We spray small and sloping fields for growers who cannot get a tractor onto wet ground. We need a hexacopter crop sprayer drone that one operator can unload from a van, fill and fly; we plan on 200 a year.

1. Carry 16 L (16 kg) of spray liquid.
2. Fly on two packs that we already own: lithium, 6 cells, 22.2 V, 16 Ah, 400 A for short bursts, 190 × 76 × 62 mm, 1.95 kg each.
3. Hover for at least 6 minutes with a full tank and land with a fifth of the charge left.
4. Total thrust of at least 1.8 times the loaded weight, for gusts.
5. No more than 25 kg with packs and an empty tank.
6. No more than 2.7 m across the turning propellers, to work from farm tracks.
7. Fold by hand, without tools and with the propellers on, to 1,150 × 1,100 × 700 mm high, standing on its own undercarriage. An arm must not fold in flight, and one slip of the hand must not release it.
8. Spray 0.8 to 2 L/min in total, over a swath of at least 4 m from 2 m above the crop.
9. Stand safely on a 10 degree slope, and leave no more than 0.1 L in the tank when drained there.
10. Survive a level landing at three times the loaded weight.
11. Fill from either side, and change packs without tools.
12. Work in rain and drifting spray, and stand rinsing with a hose. Farm chemicals must not attack the tank.
13. A short circuit in one motor's supply must not cut power to the others.

---

**What the craft has to lift**

1. **Load cases.** My mass budget is 18.9 kg with packs. Aluminium tubes and plates bring my piece-by-piece estimate to about 21.6 kg, still to be weighed, so I size with the heavier figure: (21.6 + 16) × 9.81 = 369 N, or 61.5 N per rotor in hover. At full power I allow 137 N per rotor. The liquid alone pulls 157 N on the tank.

2. **Propellers that just miss each other.** The rotors stand on a radius of 805 mm, so neighbours are also 805 mm apart. Each blade ends 42 + 346 = 388 mm from its shaft, which leaves 805 − 776 = 29 mm between discs. A 600 mm propeller would shorten the arms, but ideal hover power rises as 776/600, from 4,450 to about 5,760 W. Four fifths of 710 Wh then lasts 5.9 minutes, which misses need 3.

3. **Direct-drive motors.** Hover takes about 2.3 × 61.5/60 = 2.4 N m per rotor, against 2.5 N m rated and 5.25 N m peak. No reducer is needed. Two 6901 bearings carry each shaft; the lower one takes the thrust. The bell is also a fan that draws air past the windings.

**Arms that lift holds open**

4. **Fold down at mid-arm.** Folding sideways along the hexagon would lay an outer arm 397 + 47 = 444 mm long into a space of 408 mm between hinges. Folding down clears the neighbours, and the hanging pod stops 515 − 29 − 444 = 42 mm above the floor.

5. **Pivot below, pads on top.** Lift brings 137 × 0.397 = 54.4 N m to the joint and closes it. The pads meet at least 43 mm above the pivot, so they carry at most 54.4/0.043 = 1.27 kN. A sprung hook holds the arm up on the ground. A separate pin passes through hook and outer half only when the hook is home, so release takes two actions.

6. **35 × 1.5 mm aluminium tubes.** At the root clamp's edge the moment is 137 × 0.649 = 89 N m. Over a section modulus of 1,268 mm³ that is 70 MPa, against a yield of 240 MPa for 6061-T6. At the hinge's locating hole it is at most 137 × 437/1,179 = 51 MPa, roughly tripled at the hole's edge; fatigue there is still to be worked out. Carbon would be lighter, but the mass limit allows aluminium, whose ends can be turned to fit the hinge sockets.

7. **Two plates, 43 mm apart,** clamp the six roots in hollow saddles. A canopy and a drained skirt cover them.

**Sixteen litres under the middle**

8. **A tank hung from the legs.** It is rotationally moulded HDPE, which suits farm chemicals and a hollow shape with two filler horns. Four brackets carry it, so its load goes into the legs and not the body's skin. Its floor falls about 13 degrees to a central outlet, which leaves some 3 degrees of fall on a 10 degree slope.

9. **Packs in a saddle on the tank.** They are 62 mm high and do not fit between the plates. On the tank they lie near the centre, with 81 mm of air above, and, once the strap is loosened, lift over a 10 mm bead and slide out over the tail.

10. **Splayed legs and cross braces.** The skids are 630 mm apart and bear on a length of 496 mm. Even with a central mass as high as the arms, tipping needs atan(248/515) = 25.7 degrees. At three times the weight each leg takes 277 N. Below the brace this acts 55 mm off the leg: 15 N m, or 40 MPa in the 20 × 1.5 mm tube.

**A hundred amps, and liquid beside them**

11. **Packs in series.** Hover draws 4,450/44.4 = 100 A, and the plugs bear 180 A. In parallel, at 22.2 V, an arm's 55 A peak would become 110 A, too much for its 60 A plug. A heavy-copper board feeds each arm through its own 60 A fuse. Damp air reaches it, so it is to be varnished once its sockets and terminals are in, with all contacts masked.

12. **Leads inside, hoses outside.** Power and signal run inside the arms; three springy turns give the slack for folding. Liquid goes from outlet through pump and flow meter, splits on the rear brace, climbs the front legs and runs under four arms.

13. **Nozzles under four rotors,** in the downwash. The outer two are 1,610 mm apart. Each 110 degree tip passes 0.5 L/min at 2 bar, so four pass 2 L/min. At 1 bar they still pass 4 × 0.5/√2 = 1.4 L/min, so a second set of four, which passes half as much, comes in the box for smaller flows. The pump is a bought 5 L/min diaphragm unit.

**Making**

- Plates: laser-cut 2 mm 6061, anodised.
- Arm, leg, skid and brace tubes: sawn and drilled; one end of each arm tube turned, and of each leg tube chamfered.
- Root saddles: sawn from an extrusion. Hinge halves: milled from another, with pads and pin holes finished in one clamping.
- Pod bases and caps: 1,200 of each a year, die-cast A380 with 1.5 degrees of draft.
- Posts, bells and shafts: turned; shafts hardened and ground.
- Blades and tees: moulded PA6-GF30. The blade's eye is 9 mm thick only round its hole, to avoid voids.
- Canopy: injection-moulded ASA. Skirt: vacuum-formed ASA.
- Root cuffs: moulded EPDM.
- Bought: stators and magnet rings, controllers, avionics, pump, meter, nozzles, the second set of tips, fittings, plugs, bearings.

**Assembly and service**

1. Fit nuts, board, pack leads, canopy blocks and leg sockets to the bottom plate, then skirt and legs.
2. Lay in the saddles and top plate with the root bolts slack.
3. Fit the brackets and hang the tank with its pump.
4. Fit braces and skids, one joint at a time.
5. Build and wire each arm on the bench, slide it in, plug it in, tighten it and level its pod.
6. Fit nozzles, hoses, propellers, avionics, canopy and packs.

For service, two screws free the canopy once the satellite pucks are off; its antenna leads then unplug from the receiver. An arm comes out whole, and once the avionics platform is off, the board lifts out through a hand hole in the top plate.

**Check against the brief**

1. 16 L: estimated 17.4 L to the brim; to be tested.
2. Packs: met; 2 × 76 = 152 mm in a 164 mm saddle, and 330 A with all motors at peak, for seconds only, against 400 A.
3. Hover: 0.8 × 710/4,450 h = 7.7 minutes at 60 N per rotor, and 7.7 × (60/61.5)^1.5 = 7.4 minutes at the heavier estimate; to be tested.
4. Thrust: 6 × 137/369 = 2.2 with rigid blades. Nylon blades twist under load, and I expect about 2.1. Full speed takes 3,840/100 = 38.4 V before losses, so the sag of part-drained packs must be worked out too; to be tested.
5. Mass: 18.9 kg budgeted, 21.6 kg estimated; to be weighed.
6. Span: met, 2 × (805 + 388) = 2,386 mm of 2,700.
7. Folding: met, about 1,015 × 960 × 596 mm of 1,150 × 1,100 × 700, with hook and pin.
8. Flow: 2 L/min met at 2 bar with the first set of tips. 0.8 L/min needs the second, which isn't in the model yet: it passes 4 × 0.25 = 1 L/min at 2 bar and so 0.8 L/min at 2 × 0.8² = 1.3 bar; its finer drops will drift more. It reaches the first set's 1.4 L/min only at 4 bar, where the pump's bypass opens, so whether the two ranges meet is to be tested; if not, a set between them must be added. Swath: to be tested.
9. Slope: standing met, about 25 degrees. Residue estimated at 0.04 L; to be tested.
10. Landing: 40 MPa of 240 calculated in the leg; moulded tees, tank bosses and arm hooks still to be calculated; to be tested.
11. Filling and packs: met; a horn on each side, cam-buckle strap and hand plugs.
12. Weather: to be tested. The body is drained, not sealed; the board is to be varnished, and the avionics need a water rating. HDPE resists the chemicals, but its grade must be proven against stress cracking by wetting agents.
13. Short circuit: one fuse per arm; to be tested.

Three more weak spots stay open. Nothing limits the total current at full power; the flight controller must cap its duration. The two pack plugs are the only hard isolation; a main switch must be added, or the buyer asked if plugs will do. The motors hover within about 6% of their rated torque; their heat must be worked out, and a larger stator fitted if it is too much.

A fourth I can't accept: no fuse protects the leads between packs and board, only an extra sleeve where they cross the plate's edge, and a short there could start a fire. Each pack needs a fuse close behind its plug, which carries 330 A for seconds but opens on a short; its rating is still to be worked out, against the packs' short-circuit current at up to 50.4 V. So is its place: only about 40 mm of lead lies between plug and skirt, and the two lugs of a bolted fuse alone take 2 × 24 = 48 mm. It also adds some mass.

The model that follows doesn't have the pack fuses yet, nor the second set of tips, the arms' fuses as parts or the board's varnish, and its release waits for them.

design.py (build123d, millimetres) builds the pieces and their assembly, and ends with product, the parts list, where each made piece names the folder of its shop programs. Its other words: bodies: what moves as one, the first standing still; joins: how the copies of a body hold; joints: a tree, each at 0 in the pose drawn; stops: copies that meet at the end of a range; springs: their two ends; cables: drawn only; order: each copy with the way it comes from, and how far; show: about six seconds of the product at work; yearly: how many are made in a year; spec: the ratings, loads, sizes and flows of such a product; drives: what moves each axis; tools: tool points with their payload; balances: it walks, flies, swims or balances. Part 1 of 4:

FILE: design.py
"""Six-rotor folding crop sprayer, 16 L class. The nose, with pucks and pump, points to -y."""
import functools
import math

from build123d import *


# ---- Layout
ARMS = (0, 60, 120, 180, 240, 300)  # bearing of each arm; the first, third and fifth rotor turn anticlockwise
SPRAY_ARMS = (0, 3, 4, 5)  # the arms that carry a nozzle
ARM_Z = 515  # arm axes above the floor
FOLD_R = 408  # centre to the fold joint
ROTOR_R = 805  # centre to the rotor axis
FOLD_RANGE = 90
BLADE_POSE = (104, 85, 101, 87, 92, 97, 97, 92, 89, 100, 101, 86)  # each blade's fold from its flight position
CLEAR = {3: 3.4, 4: 4.5, 5: 5.5}  # clearance holes
PITCH = {3: 0.5, 4: 0.7, 5: 0.8, 6: 1}
TAP_DEPTH = 9  # of blind M3 threads
DRAFT = 1.5  # mouldings and die castings
GRIP = 0.6  # by which rubber and foam are made smaller than their tubes
LEAD_IN = 0.5  # chamfer on what is pushed together

TUBE_D, TUBE_WALL = 35, 1.5
INNER_FROM, INNER_TO = 92, 400
OUTER_FROM, OUTER_TO = 418, 753
SIZED_D = 34.8  # the end of each tube is turned to fit its half of the fold joint
LOCATE_D, LEVEL_D, TUBE_FLOAT = 3.1, 4.2, 0.5  # hole for the tip of a locating screw; the wider one that lets a pod be levelled; room behind a sawn end in its socket
ARM_LEADS = ((2.75, -7, 4.5), (-2.75, -7, 4.5), (0, -2, 2.4))  # plus, minus and signal in a tube's bushes: across, height, diameter
BUSH_FLANGE, BUSH_L, ARM_TIE_W = 1.5, 8, 3.6
CUFF_FROM, CUFF_LIP, CUFF_TO = 164, 171.5, 262  # the inner arm's flared root is a piece of its own
CUFF_LIP_D, CUFF_WALL, CUFF_SQUEEZE = 58, 2, 0.3  # its neck fills the canopy's notch down to the skirt's rim

# ---- Body; heights from the arm axes
FACE_R, FACE_W = 169, 72  # flat round each arm
PAD_R, PAD_W = 164, 76  # raised pad between two arms
GROOVE_R, GROOVE_W = 157, 90
BODY_DRAFT, BODY_BOTTOM = 3, -37
SHELL = 1.6  # wall of canopy and skirt
FACE_TOP, FACE_SLOPE = 33, 22  # facets above the arms
PAD_TOP, PAD_SLOPE = 25, 30  # facets above the pads
CREASED_PADS, CREASE_Z, CREASE = (30, 150, 210, 330), -14, 0.8  # the step across each side pad
CROWN = ((88, -119, 34), (121, 20, 150), (76, 112, 90), (0, 150, 50))  # half of the shield on top: x, y, corner radius
CROWN_Y, CROWN_Z, CROWN_SLOPE, CROWN_TOP, CROWN_DOME = 15, 55, 25, 73, 700
NOTCH_W = 46  # notch in the canopy for each arm
PUCK_X, PUCK_Y, PUCK_Z, PUCK_D, PUCK_H, PUCK_SEAT_R, PUCK_BOOT = 57, -88, 67, 54, 14, 27, 5
CANOPY_SCREW_Z = -16.5
SKIRT_INSET, SKIRT_TOP, SKIRT_LEG_D = 1.6, -23.5, 24  # the legs' holes are also its drains
SEAL_W, SEAL_T = 3, 2  # sponge strip round the skirt's rim, squeezed by a third under the canopy
SKIRT_SCREWS = [(x, y) for x in (-26, 26) for y in (-112, 112)]
GROMMETS = [(0, -132, 19), (-15, 137, 24), (15, 137, 24)]  # x, y and hole: puck and pump leads; two pairs of pack leads, whose lugs pass the holes
PUCK_BORE, PUMP_BORE, SIGNAL_BORE = (4.5, -3, 3), (2, 4.5, 2.2), (1.7, 0.3, 2)  # in the front grommet, on either side of its middle
PACK_LEAD_D, PACK_LEAD_PITCH = 8.5, 9.2  # 6 AWG in silicone
LEAD_TIE_X, LEAD_TIE_Y, TIE_W, TIE_T, TIE_SLOT = 12, 96, 4.8, 1.2, 3  # each pair is tied down to the bottom plate
LEAD_SLEEVE_FROM, LEAD_SLEEVE_L, LEAD_SLEEVE_T = LEAD_TIE_Y - 4, 25, 0.8  # keeps each unfused pair off the plate, and off the cut edge that it bends over
PLATE_T, PLATE_GAP, PLATE_INSET = 2, 43, 5.5
SADDLE_L, SADDLE_W, SADDLE_WEB, SADDLE_SPLIT = 64, 54, 1.5, 0.5
ROOT_BOLTS = [(r, s) for r in (100, 148) for s in (-22.5, 22.5)]  # along and across the arm
ROOT_LOCATE_R = INNER_FROM + SADDLE_L / 2
BLOCK_W, BLOCK_H, BLOCK_FROM = 20, 10, 143  # the blocks that take the canopy's screws
BLOCK_SCREWS = [(x, 149) for x in (-5.5, 5.5)]
BOARD_R, BOARD_T, BOARD_POST = 60, 2, 12  # distribution board: centre to flat
BOARD_SCREWS = [(x, y) for x in (-45, 45) for y in (-26, 26)]
TERMINALS = ((-22, -2), (-7.5, 19), (7.5, 19), (22, -2))  # plus and minus of the left pack, then of the right; copper links the middle two
TERMINAL_W, TERMINAL_H, TERMINAL_THREAD, TERMINAL_PIN_D = 13, 10, 9, 1.6
TERMINAL_PINS = [(2.54 * i, 2.54 * j) for i in range(-2, 3) for j in range(-2, 3)]
LUG_W, LUG_T, LUG_L, LUG_D = 12, 2, 24, 7.5  # 16 mm2, M6
XT60_PINS, XT30_AT, XT30_PITCH = [(46, -3.6), (46, 3.6)], [(-6.5, -51), (6.5, -51)], 5  # an arm's socket; those of pump and power unit
PLATFORM_L, PLATFORM_W, PLATFORM_POST = 150, 64, 8
PLATFORM_SCREWS = [(x, y) for x in (-69, 69) for y in (-26, 26)]
ANTENNA_PADS = ((30, 1), (150, -1))  # bearing, and side of the pad's middle
ANTENNA_S, ANTENNA_Z, ANTENNA_HOLE_D = 20, -8, 6.5  # along the rear quarter's pad; SMA bulkhead

# ---- Fold joint; x from the joint's face, z from the tube's axis
HINGE_D, HINGE_BORE, HINGE_WAY, WAY_CHAMFER = 40, SIZED_D + 0.05, 30, 1.5
HINGE_IN, HINGE_OUT = 48, 58
RIB_W, RIB_H = 20, 41.5  # the extrusion's upright ribs, from which the lugs are milled
EAR_Y, EAR_H, EAR_L, EAR_ROOT_R, PINCH_Y, PINCH_FROM = 27, 12, 15, 4.5, 23, 8
FLANK_Y, FLANK_H, BAND_Y, BAND_L = 20, 20, 22, 6  # flat sides, with a raised band at the joint
PAD_Z, RELIEF = 14, 0.25  # the halves meet above this height only, far from the pivot
SLIT_W, SLIT_L = 1.2, 28
LATCH_GAP, LATCH_W = 10, 9.8
TONGUE_W, FRICTION_D, FRICTION_T = 8, 15, 1  # a fibre washer on each flank of the tongue
THRUST_D, THRUST_L, THRUST_OUT = 10, 6, 0.5  # the nut drives this sleeve through one cheek of the fork onto the washers
FOLD_DISC_T, FOLD_DISC_H = 0.7, 0.8  # two nested DIN 2093 disc springs, pressed 0.2 by the nut, give 1,200 N and 3.4 N m of drag
PIVOT_Z, PIVOT_D, PIVOT_L, LUG_R = -29, 6, 20, 8
LATCH_X, LATCH_Z, LATCH_PIN_D, LATCH_RANGE = -7, 29, 4, 12
CATCH_X, CATCH_PLAY, SEAT_Z = 28, 0.15, 23
SAFETY_X, SAFETY_D, SAFETY_SEAT_D, SAFETY_SLACK_D, SAFETY_TIP = 20.5, 3, 3.1, 3.4, 4  # this pin goes in only when the latch is home, and keeps it there
LATCH_TAIL, LATCH_TOP, LATCH_NOSE = -25, 38, 41
SPRING_X, SPRING_Z, SPRING_D, SPRING_WIRE, SPRING_COILS, SPRING_L, SPRING_FREE = -20, 20, 7, 0.9, 6, 12, 16

# ---- Motor pod; x from the rotor axis, z from the tube's axis
POD_D, POD_BOTTOM, POD_TOP, POD_WALL = 94, -15, 12, 2.5
DECK_UNDER, DECK_TOP, ROOM_Y, AIR_BAY_L, AIR_BAY_STEP = 5, 8, 25, 49, -3  # the controller's sealed room lies between two open bays, which drain the motor and let its air in
NECK_D, NECK_END, NECK_SPLIT = 42, -100, 0.5
CAP_END, CAP_FLANGE_H = -49, 5
CLAMP_EAR_H, CLAMP_EAR_END, CLAMP_EAR_R = 9, -78, 3  # the ears of cap and base, and their blend into the shell; their screws are tightened to 0.9 N m
POD_SCREWS = [(x, y) for x in (-94.5, -85.5) for y in (-23.5, 23.5)]
POD_LOCATE_X = -68
COVER_D, COVER_T, COVER_SCREW_R, BAY_SLOT_Y, BAY_SLOT_L, BAY_SLOT_W = 91, 4, 40, 34.5, 32, 10
GASKET_T, GASKET_GAP, GASKET_W = 1, 0.8, 3.5
FINS, FIN_T, FIN_H, FIN_PITCH, FIN_FIELD_D, FIN_CLEAR_D = 9, 1.5, 6, 5.5, 74, 40
LAMP_X, LAMP_STEM_D, LAMP_HOLE_D, LAMP_CLEAR_D = 34, 8, 8.2, 16
PHASE_X, PHASE_W, PHASE_L, PHASE_R, PHASE_PITCH = 33.5, 10, 24, 2.5, 6  # slot in the deck, which passes the motor's plug
POST_PILOT_D, POST_FLANGE_D, POST_FLANGE_TOP, POST_SCREW_R = 28, 46, 13, 19
POST_SEAT_D, POST_TOP, POST_SINK_D = 30, 33, 6.9
BEARING_BORE, BEARING_D, BEARING_W, BEARING_Z, WAVE_H = 12, 24, 6, (8, 27), 1.2  # 6901; a wave washer preloads the upper one
STATOR_D, STATOR_Z, STATOR_H, SLOTS, POLES = 81, 15, 20, 36, 42
BELL_D, RING_BORE, RING_Z, BELL_Z, BELL_TOP = 92, 87, 13, 38, 43
FAN_D, FAN_TOP, VENTS, VENT_FROM, VENT_W, BEVEL_W, BEVEL_H = 89.5, 41, 15, 24.5, 10, 6, 0.8  # the bell is a fan, which blows out through the groove under its bevelled cap
BELL_BOSS_D, BELL_BOSS_Z, BELL_WEB_Z, BELL_SPIGOT_BORE = 48, 35.5, 39.3, 83
SHAFT_HEAD_D, SHAFT_HEAD_H, SHAFT_PRESS_D, RETAINER_D, RETAINER_T = 16, 2, 12.03, 15, 1.5

# ---- Propeller; 30 inch class, 12 inch pitch
BLADE_PIVOT_R, BLADE_PIN_D, ROOT_D, ROOT_T = 42, 6, 24, 9
ROOT_WEB, ROOT_BOSS_D, ROOT_GATE_T = 5.4, 12, 2.5  # the eye is full thick only round its hole, so that it moulds without voids
HUB_W, HUB_H, HUB_FOOT_H, HUB_LOBE_R, PIN_SINK = 18, 9, 4, 4.5, 2
HUB_SCREWS = [(x, y) for x in (-12.5, 12.5) for y in (-14, 14)]
PILLAR_R, PILLAR_D = 25, 8
WASHER_T, DISC_H, STRAP_T = 1, 0.5, 4  # two DIN 2093 disc springs in series, each pressed from 0.8 to 0.5, load the washers with 145 N
PILLAR_TOP = HUB_H + ROOT_T + 2 * WASHER_T + 2 * DISC_H
BLADE_ROWS = (  # from the pivot: leading edge, trailing edge, height of the leading edge, twist, thickness, camber, thickness of the edges, which stay blunt
    (4.5, 10.4, -10.4, 0, 0, 5.2, 0, 4.8), (14, 11.4, -11.4, 0, 0, 5.2, 0, 4.6), (28, 14, -17, 2, 10, 5.4, 0.5, 2.4), (46, 17, -25, 4.5, 19, 5.4, 1.6, 1), (72, 20, -32, 6.5, 19, 5.1, 2.7, 0.9),
    (110, 21, -33, 7, 15.5, 4.5, 3, 0.9), (170, 19, -31, 7.5, 11.8, 3.7, 2.7, 0.9), (240, 16, -26, 8.5, 9.5, 2.8, 2.3, 0.9), (300, 13, -19, 9.5, 8.2, 2.1, 1.8, 0.9), (346, 9, -11, 10, 7.2, 1.5, 1.1, 0.9))

# ---- Nozzle drop; z from the tube's axis
SOCKET_D, SOCKET_FLANGE_D, SOCKET_END, SOCKET_SCREW_Y = 22, 37, -82, 14.5
ROD_D, ROD_WALL, ROD_TOP, ROD_END, ROD_HOLE_Z = 18, 1, -57, -157, -94
COLLAR_D, COLLAR_BORE, COLLAR_H, COLLAR_EAR, COLLAR_EAR_W = 23, 18.2, 18, 19, 10
SPIGOT_D, ROD_SLIT_L = 15.8, 16  # the nozzle's spigot stands in the rod's slit end
VALVE_Z, NOZZLE_CAP_Z = -175, -190

# ---- Landing gear
LEG_D, LEG_WALL, LEG_Y, SPLAY = 20, 1.5, 65, 22
SKID_X, SKID_L, SLEEVE_D, SLEEVE_L = 315, 490, 34, 150
SKID_Z = SLEEVE_D / 2
LEG_FROM, LEG_TO = 14, 552  # along the leg from the skid's axis
BRACE_AT, BRACKET_AT, HOSE_TEE_AT = 146, 347, 482
BRACE_D, BRACE_WALL, BRACE_GAP = 18, 1, 27
TEE_WALL, TEE_SPLIT, TEE_L, TEE_H, TEE_EAR_X, TEE_EAR_Y = 3, 0.4, 44, 54, 15.5, 46
BRACE_TEE_H, BRACE_TEE_L, BRACE_BOLTS = 34, 58, (18.5, 48)
PEG_L, PEG_AT, POCKET_FLATS, POCKET_H = 2.5, 30, 5.7, 2  # a peg in each half of a tee sticks in a hole of the leg; pockets hold the nuts
LEG_SOCKET_D, LEG_SOCKET_BORE, LEG_SOCKET_WAY, LEG_SCREW_Y = 35, 20.2, 17, 14
BRACKET_D, BRACKET_T, BRACKET_REACH, BRACKET_LUG_W, BRACKET_LUG_T, BRACKET_EAR = 27, 12, 50, 14, 6, 21
BRACKET_BORE, HANGER_HOLE_D = 20.2, 6

# ---- Tank; heights from the floor
TANK_ROWS = ((200, 104, -174, 178, 50), (268, 160, -181, 226, 66), (303, 164, -183, 238, 66), (390, 118, -173, 178, 30))  # z, half width, nose, tail, tail's corner cut
SUMP = (166, 30, -30, 30, 12)  # the floor falls 13 degrees or more from all sides to the outlet
TANK_WALL, TANK_R, BAY_R, RIM_R = 3, 12, 10, 6
BAY_W, BAY_FLOOR, BAY_FROM, BAY_DRAFT = 164, 335, -136, 3  # saddle for the packs
LEDGE_L, RECESS_TOP = 158, (100, 400)  # recess in each flank, whose ledge hangs under the brackets
HORN_Y, HORN_X, HORN_Z, HORN_SLOPE, HORN_L, HORN_ROOT_D, HORN_D = 134, 248, 366, 34, 155, 88, 70
FILLER_D, FILLER_H, FILLER_SEAT, FILLER_SEAT_D, FILLER_BORE = 56, 20, 392, 66, 46
OUTLET_D = 20
LEVEL_X, LEVEL_Y = 46, -155  # low-level switch under the nose
BOSS_D, BOSS_HOLE_D, BOSS_H, TANK_TOP_Y = 18, 12, 3, -154  # spin-welded bosses; the row of fittings across the top of the nose
PUMP_Z, PUMP_FEET = 236, [(x, z) for x in (-46, 46) for z in (-16, 16)]
BEAD_R, BEAD_H, BEAD_L, BEAD_GAP = 14, 10, 110, 12  # beads across the saddle, before and behind the packs
FLUTES, FLUTE_L, FLUTE_W, FLUTE_DEPTH, FLUTE_INSERT_X = range(-56, 90, 36), 136, 20, 3, 56  # flutes across the saddle's floor; the fourth holds two inserts
GUTTER_FROM, GUTTER_FALL, GUTTER_R = 147, 9, 8  # drains the saddle over the tail
PACK_L, PACK_W, PACK_H = 190, 76, 62  # two 6S 16 Ah packs
CUSHION_L, CUSHION_H, CUSHION_T, CUSHION_R, CUSHION_Z = 150, 24, 8, 6, 23  # soft closed-cell EPDM sponge on each pack, squeezed 0.8 by the saddle's side
STRAP_Y, STRAP_W = 14, 25
PACK_FROM = STRAP_Y - PACK_L / 2  # the strap lies over the packs' middle


def sin(a):
    return math.sin(math.radians(a))


def cos(a):
    return math.cos(math.radians(a))


def tan(a):
    return math.tan(math.radians(a))


def turned(x, y, angle):
    return x * cos(angle) - y * sin(angle), x * sin(angle) + y * cos(angle)


def on_leg(along, inward=0):
    """x and z of a point along a right leg from its skid, and square to it toward the middle."""
    return SKID_X - along * sin(SPLAY) - inward * cos(SPLAY), SKID_Z + along * cos(SPLAY) - inward * sin(SPLAY)


def leg_x(z):
    """x of a right leg's axis at a height from the arm axes."""
    return SKID_X - (ARM_Z + z - SKID_Z) * tan(SPLAY)


def outline(corners, plane=Plane.XY):
    """A sketch through corners (x, y) or (x, y, radius)."""
    with BuildSketch() as shape:
        with BuildLine():
            Polyline(*[c[:2] for c in corners], close=True)
        make_face()
        for c in corners:
            if len(c) > 2 and c[2]:
                fillet(shape.vertices().sort_by_distance((c[0], c[1], 0))[0], c[2])
    face = shape.sketch.face()
    return plane * (face if face.normal_at().Z > 0 else -face)


def drawn_in(corners, inset):
    """The corners (x, y, radius) of an anticlockwise outline whose sides have all moved inward."""
    moved = []
    for a, b, c in zip(corners[-1:] + corners[:-1], corners, corners[1:] + corners[:1]):
        u, v = (Vector(b[:2]) - Vector(a[:2])).normalized(), (Vector(c[:2]) - Vector(b[:2])).normalized()
        shift = Vector(-u.Y - v.Y, u.X + v.X) * (inset / (1 + u.dot(v)))
        moved.append((b[0] + shift.X, b[1] + shift.Y, b[2] - math.copysign(1, u.cross(v).Z) * inset))
    return moved


def both_sides(half):
    """Corners for x >= 0, followed by their mirror images."""
    return [*half, *[(-c[0], *c[1:]) for c in reversed(half) if c[0]]]


UP = (Align.CENTER, Align.CENTER, Align.MIN)
DOWN = (Align.CENTER, Align.CENTER, Align.MAX)


# ================================================================ Body
def body_outline(inset=0.0):
    """Plan of the body at the height of the arm axes."""
    corners = []
    for a in ARMS:
        corners += [(*turned(FACE_R, s * FACE_W / 2, a), 8.5) for s in (-1, 1)]
        corners += [(*turned(r, s / 2, a + 30), round_) for r, s, round_ in ((GROOVE_R, -GROOVE_W, 3), (PAD_R, -PAD_W, 8.5), (PAD_R, PAD_W, 8.5), (GROOVE_R, GROOVE_W, 3))]
    return outline(drawn_in(corners, inset))


def facets(radius, top, slope, turn, wall):
    """A six-sided pyramid whose faces pass through radius at the height top."""
    top -= wall / cos(slope)
    with BuildPart() as pyramid:
        for z in (BODY_BOTTOM - 20, CROWN_TOP):
            with BuildSketch(Plane.XY.offset(z)):
                RegularPolygon(radius + (top - z) / tan(slope), 6, major_radius=False, rotation=turn + 30)
        loft(ruled=True)
    return pyramid.part


@functools.cache
def canopy_form(wall=0.0, below=0.0):
    """The canopy as one solid; with wall, the room inside it, which runs on below the rim."""
    foot = BODY_BOTTOM - below
    with BuildPart() as crown:
        with BuildSketch(Plane.XY.offset(20)):
            add(outline(both_sides(CROWN)))
            offset(amount=(CROWN_Z - 20) * tan(CROWN_SLOPE) - wall / cos(CROWN_SLOPE))
        extrude(amount=CROWN_TOP - 18, taper=CROWN_SLOPE)
        with Locations(Location((0, CROWN_Y, CROWN_TOP - CROWN_DOME), (90, 0, 0))):
            Sphere(CROWN_DOME - wall, rotation=(0, 0, -90), mode=Mode.INTERSECT)
        fillet([e for e in crown.edges() if min(v.Z for v in e.vertices()) > 35], 8 - wall)
    with BuildPart() as roof:
        add(facets(FACE_R, FACE_TOP, FACE_SLOPE, 0, wall))
        add(facets(PAD_R, PAD_TOP, PAD_SLOPE, 30, wall), mode=Mode.INTERSECT)
        split(bisect_by=Plane.XY.offset(CROWN_Z + 3 - wall), keep=Keep.BOTTOM)
        add(crown.part)
        with Locations(*[(s * PUCK_X, PUCK_Y, PUCK_Z - wall) for s in (-1, 1)]):
            add(revolved([(0, -14), (PUCK_SEAT_R + 4 - wall * 0.75, -14), (PUCK_SEAT_R - wall * 0.75, 0, 3.5 - wall), (0, 0)]))  # level seats for the pucks
        fillet(roof.edges(Select.NEW), 1 + wall)
    with BuildPart() as form:
        loft([Pos(0, 0, z) * body_outline(wall + z * tan(BODY_DRAFT)) for z in (foot, CROWN_TOP + 2)], ruled=True)
        add(roof.part, mode=Mode.INTERSECT)
        walls = [f for f in form.faces() if abs(f.normal_at().Z - sin(BODY_DRAFT)) < 0.02]
        fillet([e for f in walls for e in f.edges() if min(v.Z for v in e.vertices()) > 0], 4 - wall)  # the shoulder
        face, foot = PAD_R - wall - CREASE_Z * tan(BODY_DRAFT), CREASE_Z - wall * 0.4
        crease = [(face + 2, foot - 2), (face + 2, PAD_TOP + 5), (PAD_R - wall - CREASE - (PAD_TOP + 5) * tan(BODY_DRAFT), PAD_TOP + 5), (face - CREASE, foot + CREASE)]
        for a in CREASED_PADS:
            extrude(outline(crease, Plane.XZ.rotated((0, 0, a))), amount=PAD_W / 2 + 2, both=True, mode=Mode.SUBTRACT)
    return form.part


def pad_place(bearing, along, z, inset=0.0):
    """A point on a pad of the canopy, its z axis square to the wall and pointing out."""
    return Rot(0, 0, bearing) * Pos(PAD_R - z * tan(BODY_DRAFT), along, z) * Rot(0, 90 - BODY_DRAFT, 0) * Pos(0, 0, -inset)


CANOPY_SCREWS = [pad_place(b, 0, CANOPY_SCREW_Z + SHELL * sin(BODY_DRAFT)) for b in (90, 270)]
ANTENNAS = [pad_place(bearing, side * ANTENNA_S, ANTENNA_Z, CREASE * cos(BODY_DRAFT)) for bearing, side in ANTENNA_PADS]


def notch_outline(grow=0.0, foot=BODY_BOTTOM - 1):
    """Round above an arm, and opening toward foot."""
    shoulder = turned(NOTCH_W / 2 + grow, 0, DRAFT)
    mouth = shoulder[0] + lean(foot - shoulder[1])
    with BuildSketch() as notch:
        with BuildLine():
            ThreePointArc(shoulder, (0, NOTCH_W / 2 + grow), (-shoulder[0], shoulder[1]))
            Polyline(shoulder, (mouth, foot), (-mouth, foot), (-shoulder[0], shoulder[1]))
        make_face()
    return notch.sketch


def arm_notches():
    with BuildPart() as notch:
        extrude(Plane.YZ.offset(FACE_R).location * notch_outline(), amount=10, both=True)
    return [Rot(0, 0, a) * notch.part for a in ARMS]


def make_canopy():
    with BuildPart() as canopy:
        add(canopy_form())
        add(canopy_form(SHELL, 1), mode=Mode.SUBTRACT)
        add(arm_notches(), mode=Mode.SUBTRACT)
        with Locations(*CANOPY_SCREWS):
            Cylinder(CLEAR[3] / 2, 10, mode=Mode.SUBTRACT)
        with Locations(*ANTENNAS):
            Cylinder(ANTENNA_HOLE_D / 2, 10, mode=Mode.SUBTRACT)
    return canopy.part


def skirt_form(wall=0.0, above=0.0):
    """The skirt as one solid; with wall, the room inside it, which runs on above the rim."""
    top, floor = SKIRT_TOP + above, BODY_BOTTOM + wall
    with BuildPart() as form:
        loft([Pos(0, 0, z) * body_outline(SKIRT_INSET + wall + (SKIRT_TOP - z) * tan(BODY_DRAFT)) for z in (floor, top)], ruled=True)
        fillet(form.faces().sort_by(Axis.Z)[0].edges(), 3 - wall)
        with Locations(*[(x, y, BODY_BOTTOM - 1) for x, y in SKIRT_SCREWS]):  # dimples that reach the bottom plate
            rise = -PLATE_GAP / 2 - PLATE_T - SHELL + wall - BODY_BOTTOM + 1
            Cone(7 + 0.7 * wall + rise * tan(20), 7 + 0.7 * wall, rise, align=UP, mode=Mode.SUBTRACT)
    return form.part


SKIRT_LEGS = [(sx * leg_x(BODY_BOTTOM), sy * LEG_Y) for sx in (-1, 1) for sy in (-1, 1)]


def make_skirt():
    with BuildPart() as skirt:
        add(skirt_form())
        add(skirt_form(SHELL, 3), mode=Mode.SUBTRACT)
        with Locations(*[(x, y, -25) for x, y in SKIRT_SCREWS]):
            Cylinder(CLEAR[3] / 2, 10, mode=Mode.SUBTRACT)
        with Locations(*[(x, y, BODY_BOTTOM) for x, y in SKIRT_LEGS]):
            Cylinder(SKIRT_LEG_D / 2, 6, mode=Mode.SUBTRACT)
        for x, y, d in GROMMETS:
            with Locations((x, y, BODY_BOTTOM)):
                Cylinder(d / 2, 6, mode=Mode.SUBTRACT)
    return skirt.part


def leg_screws(z):
    """Screws that hold the leg sockets to the plate whose inner face is at z."""
    return [(sx * leg_x(z), sy * LEG_Y + s * LEG_SCREW_Y) for sx in (1, -1) for sy in (-1, 1) for s in (-1, 1)]


def plate_sketch(top):
    with BuildSketch() as plate:
        add(body_outline(PLATE_INSET))
        with PolarLocations(0, 6):
            with Locations(*ROOT_BOLTS):
                Circle(CLEAR[4] / 2 if top else 2.7, mode=Mode.SUBTRACT)  # self-clinching nuts beneath
            if top:
                with Locations((ROOT_LOCATE_R, 0)):
                    Circle(CLEAR[3] / 2, mode=Mode.SUBTRACT)
        with Locations(*leg_screws(PLATE_GAP / 2 if top else -PLATE_GAP / 2)):
            Circle(CLEAR[3] / 2, mode=Mode.SUBTRACT)
        if top:
            add(outline(drawn_in([(x, y, 2) for x, y in board_corners()], -2.5)), mode=Mode.SUBTRACT)  # the board lifts out through this hand hole
            with Locations(*[Rot(0, 0, bearing) * Pos(PAD_R + 2, side * ANTENNA_S) for bearing, side in ANTENNA_PADS]):
                Circle(12, mode=Mode.SUBTRACT)  # scallops through which the antenna leads rise with the canopy
            with Locations(*PLATFORM_SCREWS):
                Circle(2.1, mode=Mode.SUBTRACT)  # self-clinching standoffs
            with Locations((0, -134), (0, 134)):
                RectangleRounded(56, 24, 8, mode=Mode.SUBTRACT)
        else:
            RectangleRounded(72, 110, 20, mode=Mode.SUBTRACT)
            with Locations((0, -129)):
                RectangleRounded(44, 28, 8, mode=Mode.SUBTRACT)  # ways for the leads
            add(outline(both_sides([(20, 110, 8), (27, 140, 5)])), mode=Mode.SUBTRACT)
            with Locations(*[(s * (LEAD_TIE_X + PACK_LEAD_D + TIE_SLOT / 2), LEAD_TIE_Y) for s in (-1, 1)]):
                RectangleRounded(TIE_SLOT, TIE_W + 1.2, 0.5, mode=Mode.SUBTRACT)
            with Locations((0, LEAD_TIE_Y)):
                RectangleRounded(2 * (LEAD_TIE_X - PACK_LEAD_D), TIE_W + 1.2, 0.5, mode=Mode.SUBTRACT)
            with Locations(*[(sx * leg_x(-PLATE_GAP / 2 - PLATE_T / 2), sy * LEG_Y) for sx in (-1, 1) for sy in (-1, 1)]):
                SlotOverall(23.6, 20.6, mode=Mode.SUBTRACT)  # the slanting legs
            with Locations(*BOARD_SCREWS, *SKIRT_SCREWS):
                Circle(2.1, mode=Mode.SUBTRACT)  # self-clinching standoffs and nuts
            with Locations(*[(x, s * y) for x, y in BLOCK_SCREWS for s in (-1, 1)]):
                Circle(CLEAR[3] / 2, mode=Mode.SUBTRACT)
    return plate.sketch


def make_top_plate():
    with BuildPart() as plate:
        extrude(plate_sketch(True), amount=PLATE_T)
    return plate.part


def make_bottom_plate():
    with BuildPart() as plate:
        extrude(plate_sketch(False), amount=PLATE_T)
    return plate.part


def platform_sketch():
    with BuildSketch() as plate:
        RectangleRounded(PLATFORM_L, PLATFORM_W, 6)
        with Locations(*PLATFORM_SCREWS):
            Circle(CLEAR[3] / 2, mode=Mode.SUBTRACT)
        with Locations((-52, 0), (52, 0)):
            SlotOverall(40, 14, rotation=90, mode=Mode.SUBTRACT)  # signal leads
    return plate.sketch


def make_platform():
    with BuildPart() as plate:
        extrude(platform_sketch(), amount=PLATE_T)
    return plate.part


def saddle_section():
    """Half of a root clamp, across the arm: a hollow extrusion, with a web on either side of each bolt."""
    top, half = PLATE_GAP / 2, SADDLE_W / 2
    with BuildSketch() as voids:
        with Locations((0, (top + SADDLE_SPLIT) / 2)):
            Rectangle(SADDLE_W - 2 * SADDLE_WEB, top - SADDLE_SPLIT - 2 * SADDLE_WEB)
        Circle(TUBE_D / 2 + 2, mode=Mode.SUBTRACT)
        Rectangle(14, PLATE_GAP, mode=Mode.SUBTRACT)  # solid crown for the locating screw
        with Locations((-TUBE_D / 2 - 1.75, 0), (TUBE_D / 2 + 1.75, 0)):
            Rectangle(SADDLE_WEB, PLATE_GAP, mode=Mode.SUBTRACT)
        fillet(voids.vertices(), 0.8)
    with BuildSketch() as section:
        add(outline([(-half, SADDLE_SPLIT, 0.5), (half, SADDLE_SPLIT, 0.5), (half, top, 0.8), (-half, top, 0.8)]))
        Circle(TUBE_D / 2, mode=Mode.SUBTRACT)
        add(voids.sketch, mode=Mode.SUBTRACT)
    return section.sketch


def make_root_saddle():
    with BuildPart() as saddle:
        extrude(Plane.YZ * saddle_section(), amount=SADDLE_L / 2, both=True)
        with Locations(*[(r - ROOT_LOCATE_R, s) for r, s in ROOT_BOLTS]):
            Cylinder(CLEAR[4] / 2, PLATE_GAP, mode=Mode.SUBTRACT)
        Cylinder(1.5, PLATE_GAP, mode=Mode.SUBTRACT)  # M3
    return saddle.part


BLOCK_FACE = PAD_R - CANOPY_SCREW_Z * tan(BODY_DRAFT) - SHELL / cos(BODY_DRAFT)


def make_canopy_block():
    """Its face leans with the canopy's wall; the origin is the middle of that face."""
    lean = BLOCK_H / 2 * tan(BODY_DRAFT)
    with BuildPart() as block:
        extrude(outline([(BLOCK_FROM - BLOCK_FACE, -BLOCK_H / 2), (lean, -BLOCK_H / 2), (-lean, BLOCK_H / 2), (BLOCK_FROM - BLOCK_FACE, BLOCK_H / 2)], Plane.YZ), amount=BLOCK_W / 2, both=True)
        with Locations(*[(x, y - BLOCK_FACE) for x, y in BLOCK_SCREWS]):
            Cylinder(1.5, BLOCK_H, mode=Mode.SUBTRACT)  # M3
        with Locations(Rot(BODY_DRAFT - 90, 0, 0)):
            Cylinder(1.5, 2 * TAP_DEPTH, mode=Mode.SUBTRACT)  # M3
    return block.part


def board_corners():
    """A hexagon with a flat toward each arm and its corners cut."""
    return [turned(BOARD_R, s * 26, a) for a in ARMS for s in (-1, 1)]


def make_distribution_board():
    with BuildPart() as board:
        extrude(outline(board_corners()), amount=BOARD_T)
        with Locations(*BOARD_SCREWS):
            Hole(1.6)
        with Locations(*TERMINALS):
            with Locations(*TERMINAL_PINS):
                Hole(TERMINAL_PIN_D / 2)
        with Locations(*[turned(*pin, a) for a in ARMS for pin in XT60_PINS]):
            Hole(1.35)
        with Locations(*[(x + s * XT30_PITCH / 2, y) for x, y in XT30_AT for s in (-1, 1)]):
            Hole(0.9)
    return board.part


# ================================================================ Arms
def sized_end(end, way, length):
    """A tube's end as turned: corners (radius, x) from the end face inward."""
    return [(SIZED_D / 2 - LEAD_IN, end), (SIZED_D / 2, end + way * LEAD_IN), (SIZED_D / 2, end + way * length), (TUBE_D / 2, end + way * (length + LEAD_IN))]


def arm_tube(length, sized, holes):
    bore, far = TUBE_D / 2 - TUBE_WALL, length - sized[0][1]
    with BuildPart() as tube:
        revolve(outline([(x, r) for r, x in (*sized, (TUBE_D / 2, far), (bore, far), (bore, sized[0][1]))]), axis=Axis.X)
        for x, d in holes:
            with Locations((x, 0, TUBE_D / 2)):
                Cylinder(d / 2, 6, mode=Mode.SUBTRACT)
    return tube.part


INNER_LOCATE_X, OUTER_LOCATE_X = PINCH_FROM - HINGE_IN, HINGE_OUT - PINCH_FROM
INNER_HOLES = [(ROOT_LOCATE_R - INNER_FROM, LOCATE_D), (FOLD_R + INNER_LOCATE_X - INNER_FROM, LOCATE_D)]
OUTER_HOLES = [(FOLD_R + OUTER_LOCATE_X - OUTER_FROM, LOCATE_D), (ROTOR_R + POD_LOCATE_X - OUTER_FROM, LEVEL_D)]
INNER_SIZED = sized_end(INNER_TO - INNER_FROM, -1, INNER_TO - FOLD_R + HINGE_IN + TUBE_FLOAT)
OUTER_SIZED = sized_end(0, 1, FOLD_R + HINGE_OUT - OUTER_FROM + TUBE_FLOAT)


def make_inner_tube():
    return arm_tube(INNER_TO - INNER_FROM, INNER_SIZED, INNER_HOLES)


def make_outer_tube():
    return arm_tube(OUTER_TO - OUTER_FROM, OUTER_SIZED, OUTER_HOLES)


CUFF_THROAT_D = NOTCH_W - 2 * CUFF_WALL - 2


def cuff_neck(wall=0.0):
    """The notch's shape; the cuff's x axis points down."""
    with BuildSketch() as neck:
        add(Rot(0, 0, 90) * notch_outline(CUFF_SQUEEZE - wall, SKIRT_TOP - CUFF_SQUEEZE + wall))
        fillet(neck.vertices().group_by(Axis.X)[-1], 1)
    return neck.sketch


def make_root_cuff():
    """Along z from the back of its lip."""
    throat, lip, bore, length = CUFF_THROAT_D / 2, CUFF_LIP_D / 2, (TUBE_D - GRIP) / 2, CUFF_TO - CUFF_LIP
    with BuildPart() as cuff:
        with BuildSketch(Plane.XZ):
            with BuildLine():
                Polyline((0, length), (bore + 1.2, length))
                ThreePointArc((bore + 1.2, length), (bore + 3.2, length / 2), (lip - 3.5, 3.5))
                Polyline((lip - 3.5, 3.5), (lip - 1, 3), (lip, 2), (lip, 0), (0, 0), (0, length))
            make_face()
        revolve(axis=Axis.Z)
        extrude(cuff_neck(), amount=CUFF_LIP - CUFF_FROM, dir=(0, 0, -1), taper=DRAFT / 2)
        extrude(Pos(0, 0, CUFF_FROM - CUFF_LIP) * cuff_neck(CUFF_WALL), amount=CUFF_LIP - CUFF_FROM - CUFF_WALL, dir=(0, 0, 1), taper=DRAFT, mode=Mode.SUBTRACT)
        add(revolved([(0, -CUFF_WALL), (throat + 0.3, -CUFF_WALL), (throat, 10), (bore + 0.9, length / 2), (bore, length - 20), (bore, length), (0, length)]), mode=Mode.SUBTRACT)
    return cuff.part


def hinge_section():
    """The extrusion that both halves of a fold joint are cut from, across the arm."""
    with BuildSketch() as section:
        Circle(HINGE_D / 2)
        Rectangle(RIB_W, 2 * RIB_H)
        Rectangle(2 * EAR_Y, EAR_H)
        Rectangle(2 * BAND_Y, FLANK_H)
        fillet(section.vertices(), 0.8)
        Circle(HINGE_WAY / 2, mode=Mode.SUBTRACT)
    return section.sketch


LAND = HINGE_D / 2 + 0.5  # what is left of a rib where it is milled away
BELLY, LUG_FLAT = PIVOT_Z + LUG_R + 0.5, PIVOT_Z + LUG_R - 0.5
INNER_TOP = [(-HINGE_IN - 1, LAND), (-31, LAND, 5), (-27, SEAT_Z), (-15, SEAT_Z, 4.5), (-12, 35, 4), (0, 35, 3)]
INNER_FORK = [(LUG_R, PIVOT_Z + LUG_R, LUG_R - 0.01), (LUG_R, PIVOT_Z - LUG_R, LUG_R - 0.01), (-7, PIVOT_Z - LUG_R, 6), (-19, BELLY, 4.5), (-HINGE_IN - 1, BELLY)]
OUTER_TOP = [(HINGE_OUT + 1, LAND), (42, LAND, 4.5), (40, 34, 3), (18, 34, 4), (6, LAND, 5), (0, LAND)]
HEEL_X = PIVOT_Z - BELLY  # this face lands on the inner half's belly when the arm is folded
TONGUE = [(-LUG_R, PIVOT_Z + LUG_R, LUG_R - 0.01), (-LUG_R, PIVOT_Z - 3), (HEEL_X, PIVOT_Z - 5), (HEEL_X, PIVOT_Z - 12, 1), (2, PIVOT_Z - 12, 4), (17, BELLY, 4.5), (HINGE_OUT + 1, BELLY)]

HALVES = {  # inner and outer: length, floor of the tube's socket, the latch's pin, the floor between its cheeks, and the side view
    -1: (HINGE_IN, FOLD_R - INNER_TO - TUBE_FLOAT, LATCH_X, SEAT_Z, [*INNER_TOP, (0, PIVOT_Z + LUG_R), *INNER_FORK]),
    1: (HINGE_OUT, OUTER_FROM - FOLD_R - TUBE_FLOAT, CATCH_X, LAND, [*OUTER_TOP, (0, PIVOT_Z + LUG_R), *TONGUE])}


def hinge_half(side):
    """What both halves share."""
    length, socket, pin_x, floor, profile = HALVES[side]
    with BuildPart() as half:
        extrude(Plane.YZ.offset(-side * (LUG_R + 1)) * hinge_section(), amount=length + LUG_R + 1, dir=(side, 0, 0))
        extrude(outline(profile, Plane.XZ), amount=EAR_Y + 1, both=True, mode=Mode.INTERSECT)
        for s in (-1, 1):  # the side ribs remain only as pinch ears, and as the band at the joint
            band, ear, out = side * BAND_L, side * (length - EAR_L), s * (EAR_Y + 1)
            extrude(outline([(band, s * FLANK_Y, EAR_ROOT_R), (ear, s * FLANK_Y, EAR_ROOT_R), (ear, out), (band, out)]), amount=FLANK_H, both=True, mode=Mode.SUBTRACT)
            extrude(outline([(-side, s * BAND_Y), (2 * band, s * BAND_Y), (2 * band, out), (-side, out)]), amount=FLANK_H, both=True, mode=Mode.SUBTRACT)
            with Locations(*[(side * length, s * (FLANK_Y + 5), e * (EAR_H + FLANK_H) / 2) for e in (-1, 1)]):
                Box(2 * (EAR_L + EAR_ROOT_R), 10, FLANK_H, mode=Mode.SUBTRACT)
        with Locations(Location((side * length, 0, 0), (0, side * 90, 0))):
            CounterSinkHole(HINGE_BORE / 2, HINGE_BORE / 2 + LEAD_IN, length - socket, 90)
        with Locations(Rot(0, side * 90, 0)):  # the leads bend over this edge as the arm folds
            Cone(HINGE_WAY / 2 + WAY_CHAMFER, HINGE_WAY / 2, WAY_CHAMFER, align=UP, mode=Mode.SUBTRACT)
        with Locations((side * length, 0, 0)):
            Box(2 * SLIT_L, 2 * EAR_Y, SLIT_W, mode=Mode.SUBTRACT)
        with Locations(*[(side * (length - PINCH_FROM), s * PINCH_Y, 0) for s in (-1, 1)]):
            Cylinder(CLEAR[3] / 2, EAR_H, align=UP, mode=Mode.SUBTRACT)
            Cylinder(1.5, EAR_H, align=DOWN, mode=Mode.SUBTRACT)  # M3
        with Locations((side * (length - PINCH_FROM), 0, 0)):
            Cylinder(1.5, LAND, align=UP, mode=Mode.SUBTRACT)  # M3, locating screw
        with Locations(Location((0, 0, PIVOT_Z), (90, 0, 0))):
            Cylinder(PIVOT_D / 2 + 0.025, RIB_W, mode=Mode.SUBTRACT)
        with Locations(Location((pin_x, 0, LATCH_Z), (90, 0, 0))):
            Cylinder(LATCH_PIN_D / 2 + 0.025, RIB_W, align=UP, mode=Mode.SUBTRACT)
            Cylinder(1.5, RIB_W, align=DOWN, mode=Mode.SUBTRACT)  # M3
        with Locations((-side * LUG_R, 0, LUG_FLAT)):
            Box(2 * LUG_R, RIB_W, LUG_R, align=UP, mode=Mode.SUBTRACT)
        with Locations((0, 0, LUG_FLAT)):
            Box(2 * RELIEF, 2 * EAR_Y, PAD_Z - LUG_FLAT, align=UP, mode=Mode.SUBTRACT)
        with Locations((0, 0, floor)):
            Box(2 * length, LATCH_GAP, RIB_H, align=UP, mode=Mode.SUBTRACT)  # between the latch's cheeks
    return half.part


FORK = (-TONGUE_W / 2 - FRICTION_T - THRUST_OUT, TONGUE_W / 2 + FRICTION_T)  # y of its inner faces


def make_inner_hinge():
    with BuildPart() as half:
        add(hinge_half(-1))
        with Locations((0, sum(FORK) / 2, BELLY)):
            Box(2 * HINGE_IN, FORK[1] - FORK[0], RIB_H, align=DOWN, mode=Mode.SUBTRACT)
        with Locations(Location((0, 0, PIVOT_Z), (90, 0, 0))):
            Cylinder(THRUST_D / 2 + 0.025, RIB_W, align=UP, mode=Mode.SUBTRACT)
        with Locations((SPRING_X, 0, SPRING_Z)):
            Cylinder(SPRING_D / 2 + 0.25, 10, align=UP, mode=Mode.SUBTRACT)
    return half.part


def make_outer_hinge():
    with BuildPart() as half:
        add(hinge_half(1))
        with Locations(*[(0, s * (TONGUE_W / 2 + 5), BELLY) for s in (-1, 1)]):
            Box(2 * HINGE_OUT, 10, RIB_H, align=DOWN, mode=Mode.SUBTRACT)
        with Locations(Location((SAFETY_X, 0, LATCH_Z), (90, 0, 0))):
            Cylinder(SAFETY_SEAT_D / 2, RIB_W, mode=Mode.SUBTRACT)
    return half.part


LATCH_BAR_Z = 35.5  # underside of the latch's wide top
TAIL_Z = LATCH_Z - ((LATCH_Z - SEAT_Z) - (LATCH_X - LATCH_TAIL) * sin(LATCH_RANGE)) / cos(LATCH_RANGE)
HOOK_X = CATCH_X + LATCH_PIN_D / 2 + CATCH_PLAY
LATCH_PROFILE = [(LATCH_TAIL, TAIL_Z), (-13, TAIL_Z, 3), (-10, SEAT_Z + 0.7, 3), (-5, SEAT_Z), (-1, SEAT_Z, 1), (1, 25, 3), (SAFETY_X + 4, 25, 2), (SAFETY_X + 4, 31.5, 2.05), (HOOK_X, 31.5, 2.05), (HOOK_X, 24.5, 0.8),
                 (HOOK_X + 2.5, 24.5, 1), (LATCH_NOSE, 33, 2), (LATCH_NOSE, LATCH_TOP, 1.5), (LATCH_TAIL, LATCH_TOP, 1.5)]
LATCH_BAR_FROM = 1


def make_latch():
    """A sprung hook: its nose rides over the catch pin as the arm comes up, and a thumb on its tail frees it."""
    with BuildPart() as latch:
        extrude(outline(LATCH_PROFILE, Plane.XZ), amount=RIB_W / 2, both=True)
        relief = [(LATCH_TAIL - 5, 15), (LATCH_NOSE + 5, 15), (LATCH_NOSE + 5, LATCH_BAR_Z), (LATCH_BAR_FROM, LATCH_BAR_Z), (LATCH_BAR_FROM, 45), (LATCH_TAIL - 5, 45)]
        for s in (-1, 1):
            extrude(outline(relief, Plane.XZ.offset(s * LATCH_W / 2)), amount=s * RIB_W, mode=Mode.SUBTRACT)
        with Locations(Location((LATCH_X, 0, LATCH_Z), (90, 0, 0))):
            Cylinder(LATCH_PIN_D / 2 + 0.025, RIB_W, mode=Mode.SUBTRACT)
        with Locations(Location((SAFETY_X, 0, LATCH_Z), (90, 0, 0))):
            Cylinder(SAFETY_SLACK_D / 2, RIB_W, mode=Mode.SUBTRACT)
        with Locations((SPRING_X, 0, SPRING_Z + SPRING_L)):
            Cylinder(SPRING_D / 2 + 0.25, SPRING_L, align=DOWN, mode=Mode.SUBTRACT)
    return latch.part


def make_latch_spring():
    return ring(SPRING_D, SPRING_D - 2 * SPRING_WIRE, SPRING_L)


# ================================================================ Motor pods
def revolved(corners):
    """A turned shape from its corners (radius, z)."""
    with BuildPart() as shape:
        revolve(outline(corners, Plane.XZ), axis=Axis.Z)
    return shape.part


@functools.cache
def ring(outer, bore, height):
    with BuildPart() as part:
        Cylinder(outer / 2, height, align=UP)
        Cylinder(bore / 2, height, align=UP, mode=Mode.SUBTRACT)
    return part.part


def lean(depth):
    """What a moulded or die-cast wall gives up to its draft."""
    return abs(depth) * tan(DRAFT)


def clamp_flange(inner_end):
    """Plan of the flange on either side of the pod's tube clamp, with a lobe for each screw."""
    with BuildSketch() as flange:
        with Locations(((NECK_END + inner_end) / 2, 0)):
            Rectangle(inner_end - NECK_END, NECK_D + 6)
        with Locations(*POD_SCREWS):
            Circle(5)
        fillet([v for v in flange.vertices() if NECK_END + 5 < v.X < inner_end - 1], 1.5)
    return flange.sketch


def clamp_half(shell_end, flange_end, flange_h):
    """Half of the pod's tube clamp above its split, before the tube's seat is taken out. Its ears are deep and blended, so that the screws pull along the shell."""
    with BuildPart() as half:
        with Locations(Location((NECK_END, 0, 0), (0, 90, 0))):
            Cylinder(NECK_D / 2, shell_end - NECK_END, align=UP)
        with BuildSketch(Plane.XY.offset(NECK_SPLIT)):
            with Locations(((NECK_END + shell_end) / 2, 0)):
                Rectangle(shell_end - NECK_END, 2 * NECK_D)
        extrude(amount=NECK_D, taper=DRAFT, mode=Mode.INTERSECT)
        extrude(Pos(0, 0, NECK_SPLIT) * clamp_flange(CLAMP_EAR_END), amount=CLAMP_EAR_H, taper=DRAFT)
        on_shell = half.edges().filter_by(lambda e: abs(math.hypot(e.center().Y, e.center().Z) - NECK_D / 2) < 0.01)
        fillet([e for e in on_shell if NECK_END + 1 < e.center().X < CLAMP_EAR_END and e.center().Z > 2 * NECK_SPLIT], CLAMP_EAR_R)
        extrude(Pos(0, 0, NECK_SPLIT) * clamp_flange(flange_end), amount=flange_h, taper=DRAFT)
    return half.part


COVER_SCREWS = [turned(COVER_SCREW_R, 0, a) for a in (45, 135, 225, 315)]
POST_SCREWS = [turned(POST_SCREW_R, 0, a) for a in (45, 135, 225, 315)]
TUBE_END = CAP_END  # of the tube's trough
POD_WAY_Z, POD_WAY_D = -4.5, 18  # the leads' way from the controller to the tube, which passes their XT60
POD_BOSS_H, POD_INSIDE_R = 6, POD_D / 2 - POD_WALL - lean(POD_BOTTOM)


def pod_plan(radius, length, near, far):
    """What lies inside a circle, within a length along x and between two values of y."""
    with BuildSketch() as plan:
        Circle(radius)
        with Locations((0, (near + far) / 2)):
            Rectangle(length, far - near, mode=Mode.INTERSECT)
        fillet([v for v in plan.vertices() if abs(v.Y) > 1], 2)
    return plan.sketch


def pod_room():
    """The controller's room under the deck."""
    with BuildPart() as room:
        extrude(Pos(0, 0, POD_BOTTOM) * pod_plan(POD_INSIDE_R, POD_D, -ROOM_Y, ROOM_Y), amount=DECK_UNDER - POD_BOTTOM, taper=DRAFT)
        fillet(room.edges().group_by(Axis.Z)[-1], 1)
    return room.part


def pod_bays(upper):
    """Open from the cover up through the deck, on either side of the room; they widen above the bosses for the cover's screws."""
    with BuildPart() as bay:
        if upper:
            extrude(Pos(0, 0, AIR_BAY_STEP) * pod_plan(POD_INSIDE_R - 1, POD_D, ROOM_Y + POD_WALL + 1, POD_D), amount=POD_TOP - AIR_BAY_STEP, taper=-DRAFT)
        else:
            extrude(Pos(0, 0, POD_BOTTOM) * pod_plan(POD_INSIDE_R, AIR_BAY_L, ROOM_Y + POD_WALL, POD_D), amount=AIR_BAY_STEP - POD_BOTTOM, taper=DRAFT)
    return [bay.part, bay.part.mirror(Plane.XZ)]


def pod_trough():
    """The tube's seat; its end leans back from where the tube stops."""
    with BuildPart() as trough:
        with Locations(Location((TUBE_END + 2, 0, 0), (0, 90, 0))):
            Cylinder(TUBE_D / 2, 90, align=DOWN)
        split(bisect_by=Plane((TUBE_END, 0, -TUBE_D / 2), z_dir=(cos(DRAFT), 0, -sin(DRAFT))), keep=Keep.BOTTOM)
    return trough.part

def pod_casting():
    """The pod's base as it leaves the die."""
    r, split_z = POD_D / 2, -NECK_SPLIT
    with BuildPart() as base:
        add(revolved([(0, POD_BOTTOM), (r - lean(POD_BOTTOM - split_z), POD_BOTTOM, 1.2), (r, split_z), (r - lean(POD_TOP - split_z), POD_TOP), (r - POD_WALL, POD_TOP),
                      (r - POD_WALL - 0.4, DECK_TOP, 1), (0, DECK_TOP)]))
        with BuildPart(mode=Mode.PRIVATE) as neck:
            add(clamp_half(-r + 8, -r, POD_BOSS_H).mirror(Plane.XY))
            with Locations((0, 0, POD_BOTTOM)):
                Cone(r + 0.2, r - 0.6, 8, align=DOWN, mode=Mode.SUBTRACT)  # room for the cover
        add(neck.part)
        with BuildSketch(Plane.XY.offset(split_z)):  # webs that sweep from the cup into the flanges
            with BuildLine():
                RadiusArc((-76, NECK_D / 2 + 2.9), turned(r - 0.4, 0, 128), -78)
                Polyline(turned(r - 0.4, 0, 128), (-20, 0), (-76, 0), (-76, NECK_D / 2 + 2.9))
            make_face()
            mirror(about=Plane.XZ)
        extrude(amount=-POD_BOSS_H + 1.5, taper=DRAFT)
        add([pod_room(), *pod_bays(False)], mode=Mode.SUBTRACT)
        add(pod_bays(True), mode=Mode.SUBTRACT)
        add(pod_trough(), mode=Mode.SUBTRACT)
        with BuildSketch(Plane.XY.offset(DECK_TOP + 1)):
            with Locations((PHASE_X, 0)):
                RectangleRounded(PHASE_W + 0.4, PHASE_L + 0.4, PHASE_R + 0.2)
        extrude(amount=DECK_UNDER - DECK_TOP - 2, taper=2 * DRAFT, mode=Mode.SUBTRACT)
    return base.part


def make_pod_base():
    with BuildPart() as base:
        add(pod_casting())
        Cylinder(POST_PILOT_D / 2 + 0.025, 2 * DECK_TOP, mode=Mode.SUBTRACT)
        with Locations(*[Location((x, y, DECK_UNDER), (180, 0, 0)) for x, y in POST_SCREWS]):
            CounterSinkHole(CLEAR[3] / 2, POST_SINK_D / 2, DECK_TOP, 90)
        with Locations(*[(x, y, POD_BOTTOM) for x, y in COVER_SCREWS]):
            Cylinder(1.5, TAP_DEPTH, align=UP, mode=Mode.SUBTRACT)  # M3
        with Locations(*POD_SCREWS):
            Cylinder(1.5, 3 * CLAMP_EAR_H, mode=Mode.SUBTRACT)  # M3
        with Locations(Location((-POD_D / 2, 0, POD_WAY_Z), (0, 90, 0))):
            Cylinder(POD_WAY_D / 2, 14, mode=Mode.SUBTRACT)
    return base.part


CAP_PAD_Z = NECK_D / 2 + 1


def cap_casting():
    with BuildPart() as cap:
        add(clamp_half(CAP_END, CAP_END, CAP_FLANGE_H))
        with Locations((POD_LOCATE_X, 0, CAP_PAD_Z)):
            Cone(4.5, 4, 6, align=DOWN)
        with Locations(Location((NECK_END, 0, 0), (0, 90, 0))):
            Cylinder(TUBE_D / 2, -NECK_END, align=UP, mode=Mode.SUBTRACT)
        with BuildSketch(Plane.XY.offset(NECK_D / 2)):  # two windows show the tube
            with Locations((-89, 0), (-78, 0)):
                SlotOverall(17, 7, rotation=90)
        extrude(amount=-8, taper=2 * DRAFT, mode=Mode.SUBTRACT)
    return cap.part


def make_pod_cap():
    with BuildPart() as cap:
        add(cap_casting())
        with Locations(*POD_SCREWS):
            Cylinder(CLEAR[3] / 2, 3 * CLAMP_EAR_H, mode=Mode.SUBTRACT)
        with Locations((POD_LOCATE_X, 0)):
            Cylinder(1.5, NECK_D, align=UP, mode=Mode.SUBTRACT)  # M3
    return cap.part


NOZZLE_SCREWS = [(0, -SOCKET_SCREW_Y), (0, SOCKET_SCREW_Y)]


def cover_blank():
    with BuildSketch() as blank:
        Circle(COVER_D / 2)
    return blank.sketch


def make_pod_cover():
    """Carries the motor's controller, cools it by fins, and takes a nozzle's leverage."""
    with BuildPart() as cover:
        extrude(cover_blank(), amount=COVER_T)
        with BuildSketch():
            with GridLocations(0, FIN_PITCH, 1, FINS):
                Rectangle(FIN_FIELD_D, FIN_T)
            Circle(FIN_FIELD_D / 2, mode=Mode.INTERSECT)
            Circle(FIN_CLEAR_D / 2, mode=Mode.SUBTRACT)
            with Locations((LAMP_X, 0)):
                Circle(LAMP_CLEAR_D / 2, mode=Mode.SUBTRACT)
        extrude(amount=-FIN_H)
        with BuildSketch():
            with Locations((0, -BAY_SLOT_Y), (0, BAY_SLOT_Y)):
                SlotOverall(BAY_SLOT_L, BAY_SLOT_W)
        extrude(amount=COVER_T, mode=Mode.SUBTRACT)
        with Locations(*COVER_SCREWS):
            Cylinder(CLEAR[3] / 2, COVER_T, align=UP, mode=Mode.SUBTRACT)
        with Locations((LAMP_X, 0)):
            Cylinder(LAMP_HOLE_D / 2, COVER_T, align=UP, mode=Mode.SUBTRACT)
        with Locations(*NOZZLE_SCREWS):
            Cylinder(1.5, COVER_T, align=UP, mode=Mode.SUBTRACT)  # M3
    return cover.part


def make_cover_gasket():
    """Runs round the controller's room, and is squeezed by a fifth."""
    with BuildPart() as gasket:
        with BuildSketch(mode=Mode.PRIVATE) as window:
            Circle(COVER_D / 2 - GASKET_W)
            Rectangle(COVER_D, 2 * (ROOM_Y - 1.5), mode=Mode.INTERSECT)
            fillet(window.vertices().filter_by(lambda v: abs(v.Y) > 1), 3)
        with BuildSketch():
            Circle(COVER_D / 2)
            Rectangle(COVER_D, 2 * (ROOM_Y + GASKET_W), mode=Mode.INTERSECT)
            with Locations(*COVER_SCREWS):
                Circle(5)
            add(window.sketch, mode=Mode.SUBTRACT)
            with Locations(*COVER_SCREWS):
                Circle(CLEAR[3] / 2, mode=Mode.SUBTRACT)
        extrude(amount=GASKET_T)
    return gasket.part


POST_BOTTOM, POST_WAY_D = DECK_UNDER + 0.5, 21
# Turned profiles are corners (radius, z), each run from an end face inward.
POST_NECK = [(POST_SEAT_D / 2 - 0.5, POST_TOP), (POST_SEAT_D / 2, POST_TOP - 0.5), (POST_SEAT_D / 2, STATOR_Z), (POST_SEAT_D / 2 + 1.5, STATOR_Z), (POST_SEAT_D / 2 + 1.5, POST_FLANGE_TOP), (POST_FLANGE_D / 2, POST_FLANGE_TOP)]
POST_FOOT = [(POST_PILOT_D / 2 - 0.4, POST_BOTTOM), (POST_PILOT_D / 2, POST_BOTTOM + 0.4), (POST_PILOT_D / 2, DECK_TOP), (POST_FLANGE_D / 2, DECK_TOP)]
POST_SEATS = [[(d / 2 + 0.4, end), (d / 2, end + 0.4 * way), (d / 2, shoulder), (POST_WAY_D / 2, shoulder)]  # the lower seat is M7 and locates; the upper is G7, and its ring floats on the wave washer
              for d, end, way, shoulder in ((BEARING_D - 0.012, POST_BOTTOM, 1, BEARING_Z[0] + BEARING_W), (BEARING_D + 0.02, POST_TOP, -1, BEARING_Z[1] - WAVE_H))]


def make_stator_post():
    with BuildPart() as post:
        add(revolved([*POST_FOOT, *reversed(POST_NECK), *POST_SEATS[1], *reversed(POST_SEATS[0])]))
        with Locations(*[(x, y, DECK_TOP) for x, y in POST_SCREWS]):
            Cylinder(1.5, POST_FLANGE_TOP - DECK_TOP, align=UP, mode=Mode.SUBTRACT)  # M3
    return post.part


BELL_UNDER = [(RETAINER_D / 2, POST_TOP), (RETAINER_D / 2, POST_TOP + 1), (11, POST_TOP + 1), (11, BELL_BOSS_Z), (RING_BORE / 2 - 0.45, BELL_BOSS_Z), (RING_BORE / 2 - 0.05, BELL_BOSS_Z + 0.4),
              (RING_BORE / 2 - 0.05, BELL_Z), (FAN_D / 2, BELL_Z), (FAN_D / 2, FAN_TOP), (BELL_D / 2, FAN_TOP)]
BELL_RIM = [(BELL_D / 2 - BEVEL_W, BELL_TOP), (BELL_D / 2, BELL_TOP - BEVEL_H)]
BELL_MOUTHS = [[(BEARING_BORE / 2 + 0.3, end), (BEARING_BORE / 2, end + 0.3 * way)] for end, way in ((POST_TOP, 1), (BELL_TOP, -1))]


def make_bell():
    with BuildPart() as bell:
        add(revolved([*BELL_UNDER, *reversed(BELL_RIM), *BELL_MOUTHS[1], *reversed(BELL_MOUTHS[0])]))
        with BuildSketch(Plane.XY.offset(BELL_WEB_Z)):  # room over the windings
            Circle(BELL_SPIGOT_BORE / 2)
            Circle(BELL_BOSS_D / 2, mode=Mode.SUBTRACT)
        extrude(amount=-10, mode=Mode.SUBTRACT)
        with BuildSketch(Plane.XY.offset(FAN_TOP)):  # channels between the vanes
            with PolarLocations(BELL_D / 2, VENTS):
                SlotOverall(BELL_D - 2 * VENT_FROM, VENT_W)
        extrude(amount=-10, mode=Mode.SUBTRACT)
        with Locations(*HUB_SCREWS):
            Cylinder(1.5, BELL_TOP, align=UP, mode=Mode.SUBTRACT)  # M3
    return bell.part


SHAFT_END, SHAFT_TOP, SHAFT_TAP = BEARING_Z[0] + 0.5, BELL_TOP + SHAFT_HEAD_H, 11
SHAFT_STEM = [(BEARING_BORE / 2 - 0.5, SHAFT_END), (BEARING_BORE / 2, SHAFT_END + 0.5), (BEARING_BORE / 2, POST_TOP), (SHAFT_PRESS_D / 2, POST_TOP + 0.3), (SHAFT_PRESS_D / 2, BELL_TOP - 1)]
SHAFT_RELIEF_D, SHAFT_PILOT_D = BEARING_BORE - 0.6, SHAFT_HEAD_D - 0.05
SHAFT_CROWN = [(SHAFT_PILOT_D / 2 - 0.4, SHAFT_TOP), (SHAFT_PILOT_D / 2, SHAFT_TOP - 0.4)]


def make_motor_shaft():
    with BuildPart() as shaft:
        add(revolved([(0, SHAFT_END), *SHAFT_STEM, (SHAFT_RELIEF_D / 2, BELL_TOP - 1), (SHAFT_RELIEF_D / 2, BELL_TOP), (SHAFT_PILOT_D / 2, BELL_TOP), *reversed(SHAFT_CROWN), (0, SHAFT_TOP)]))
        with Locations((0, 0, SHAFT_END)):
            Cylinder(2, SHAFT_TAP, align=UP, mode=Mode.SUBTRACT)  # M4
    return shaft.part


SPACER_D, SPACER_BORE, SPACER_L = 15, 12.1, BEARING_Z[1] - BEARING_Z[0] - BEARING_W
SPACER_RIM_D, SPACER_NECK = POST_WAY_D - 0.5, 5
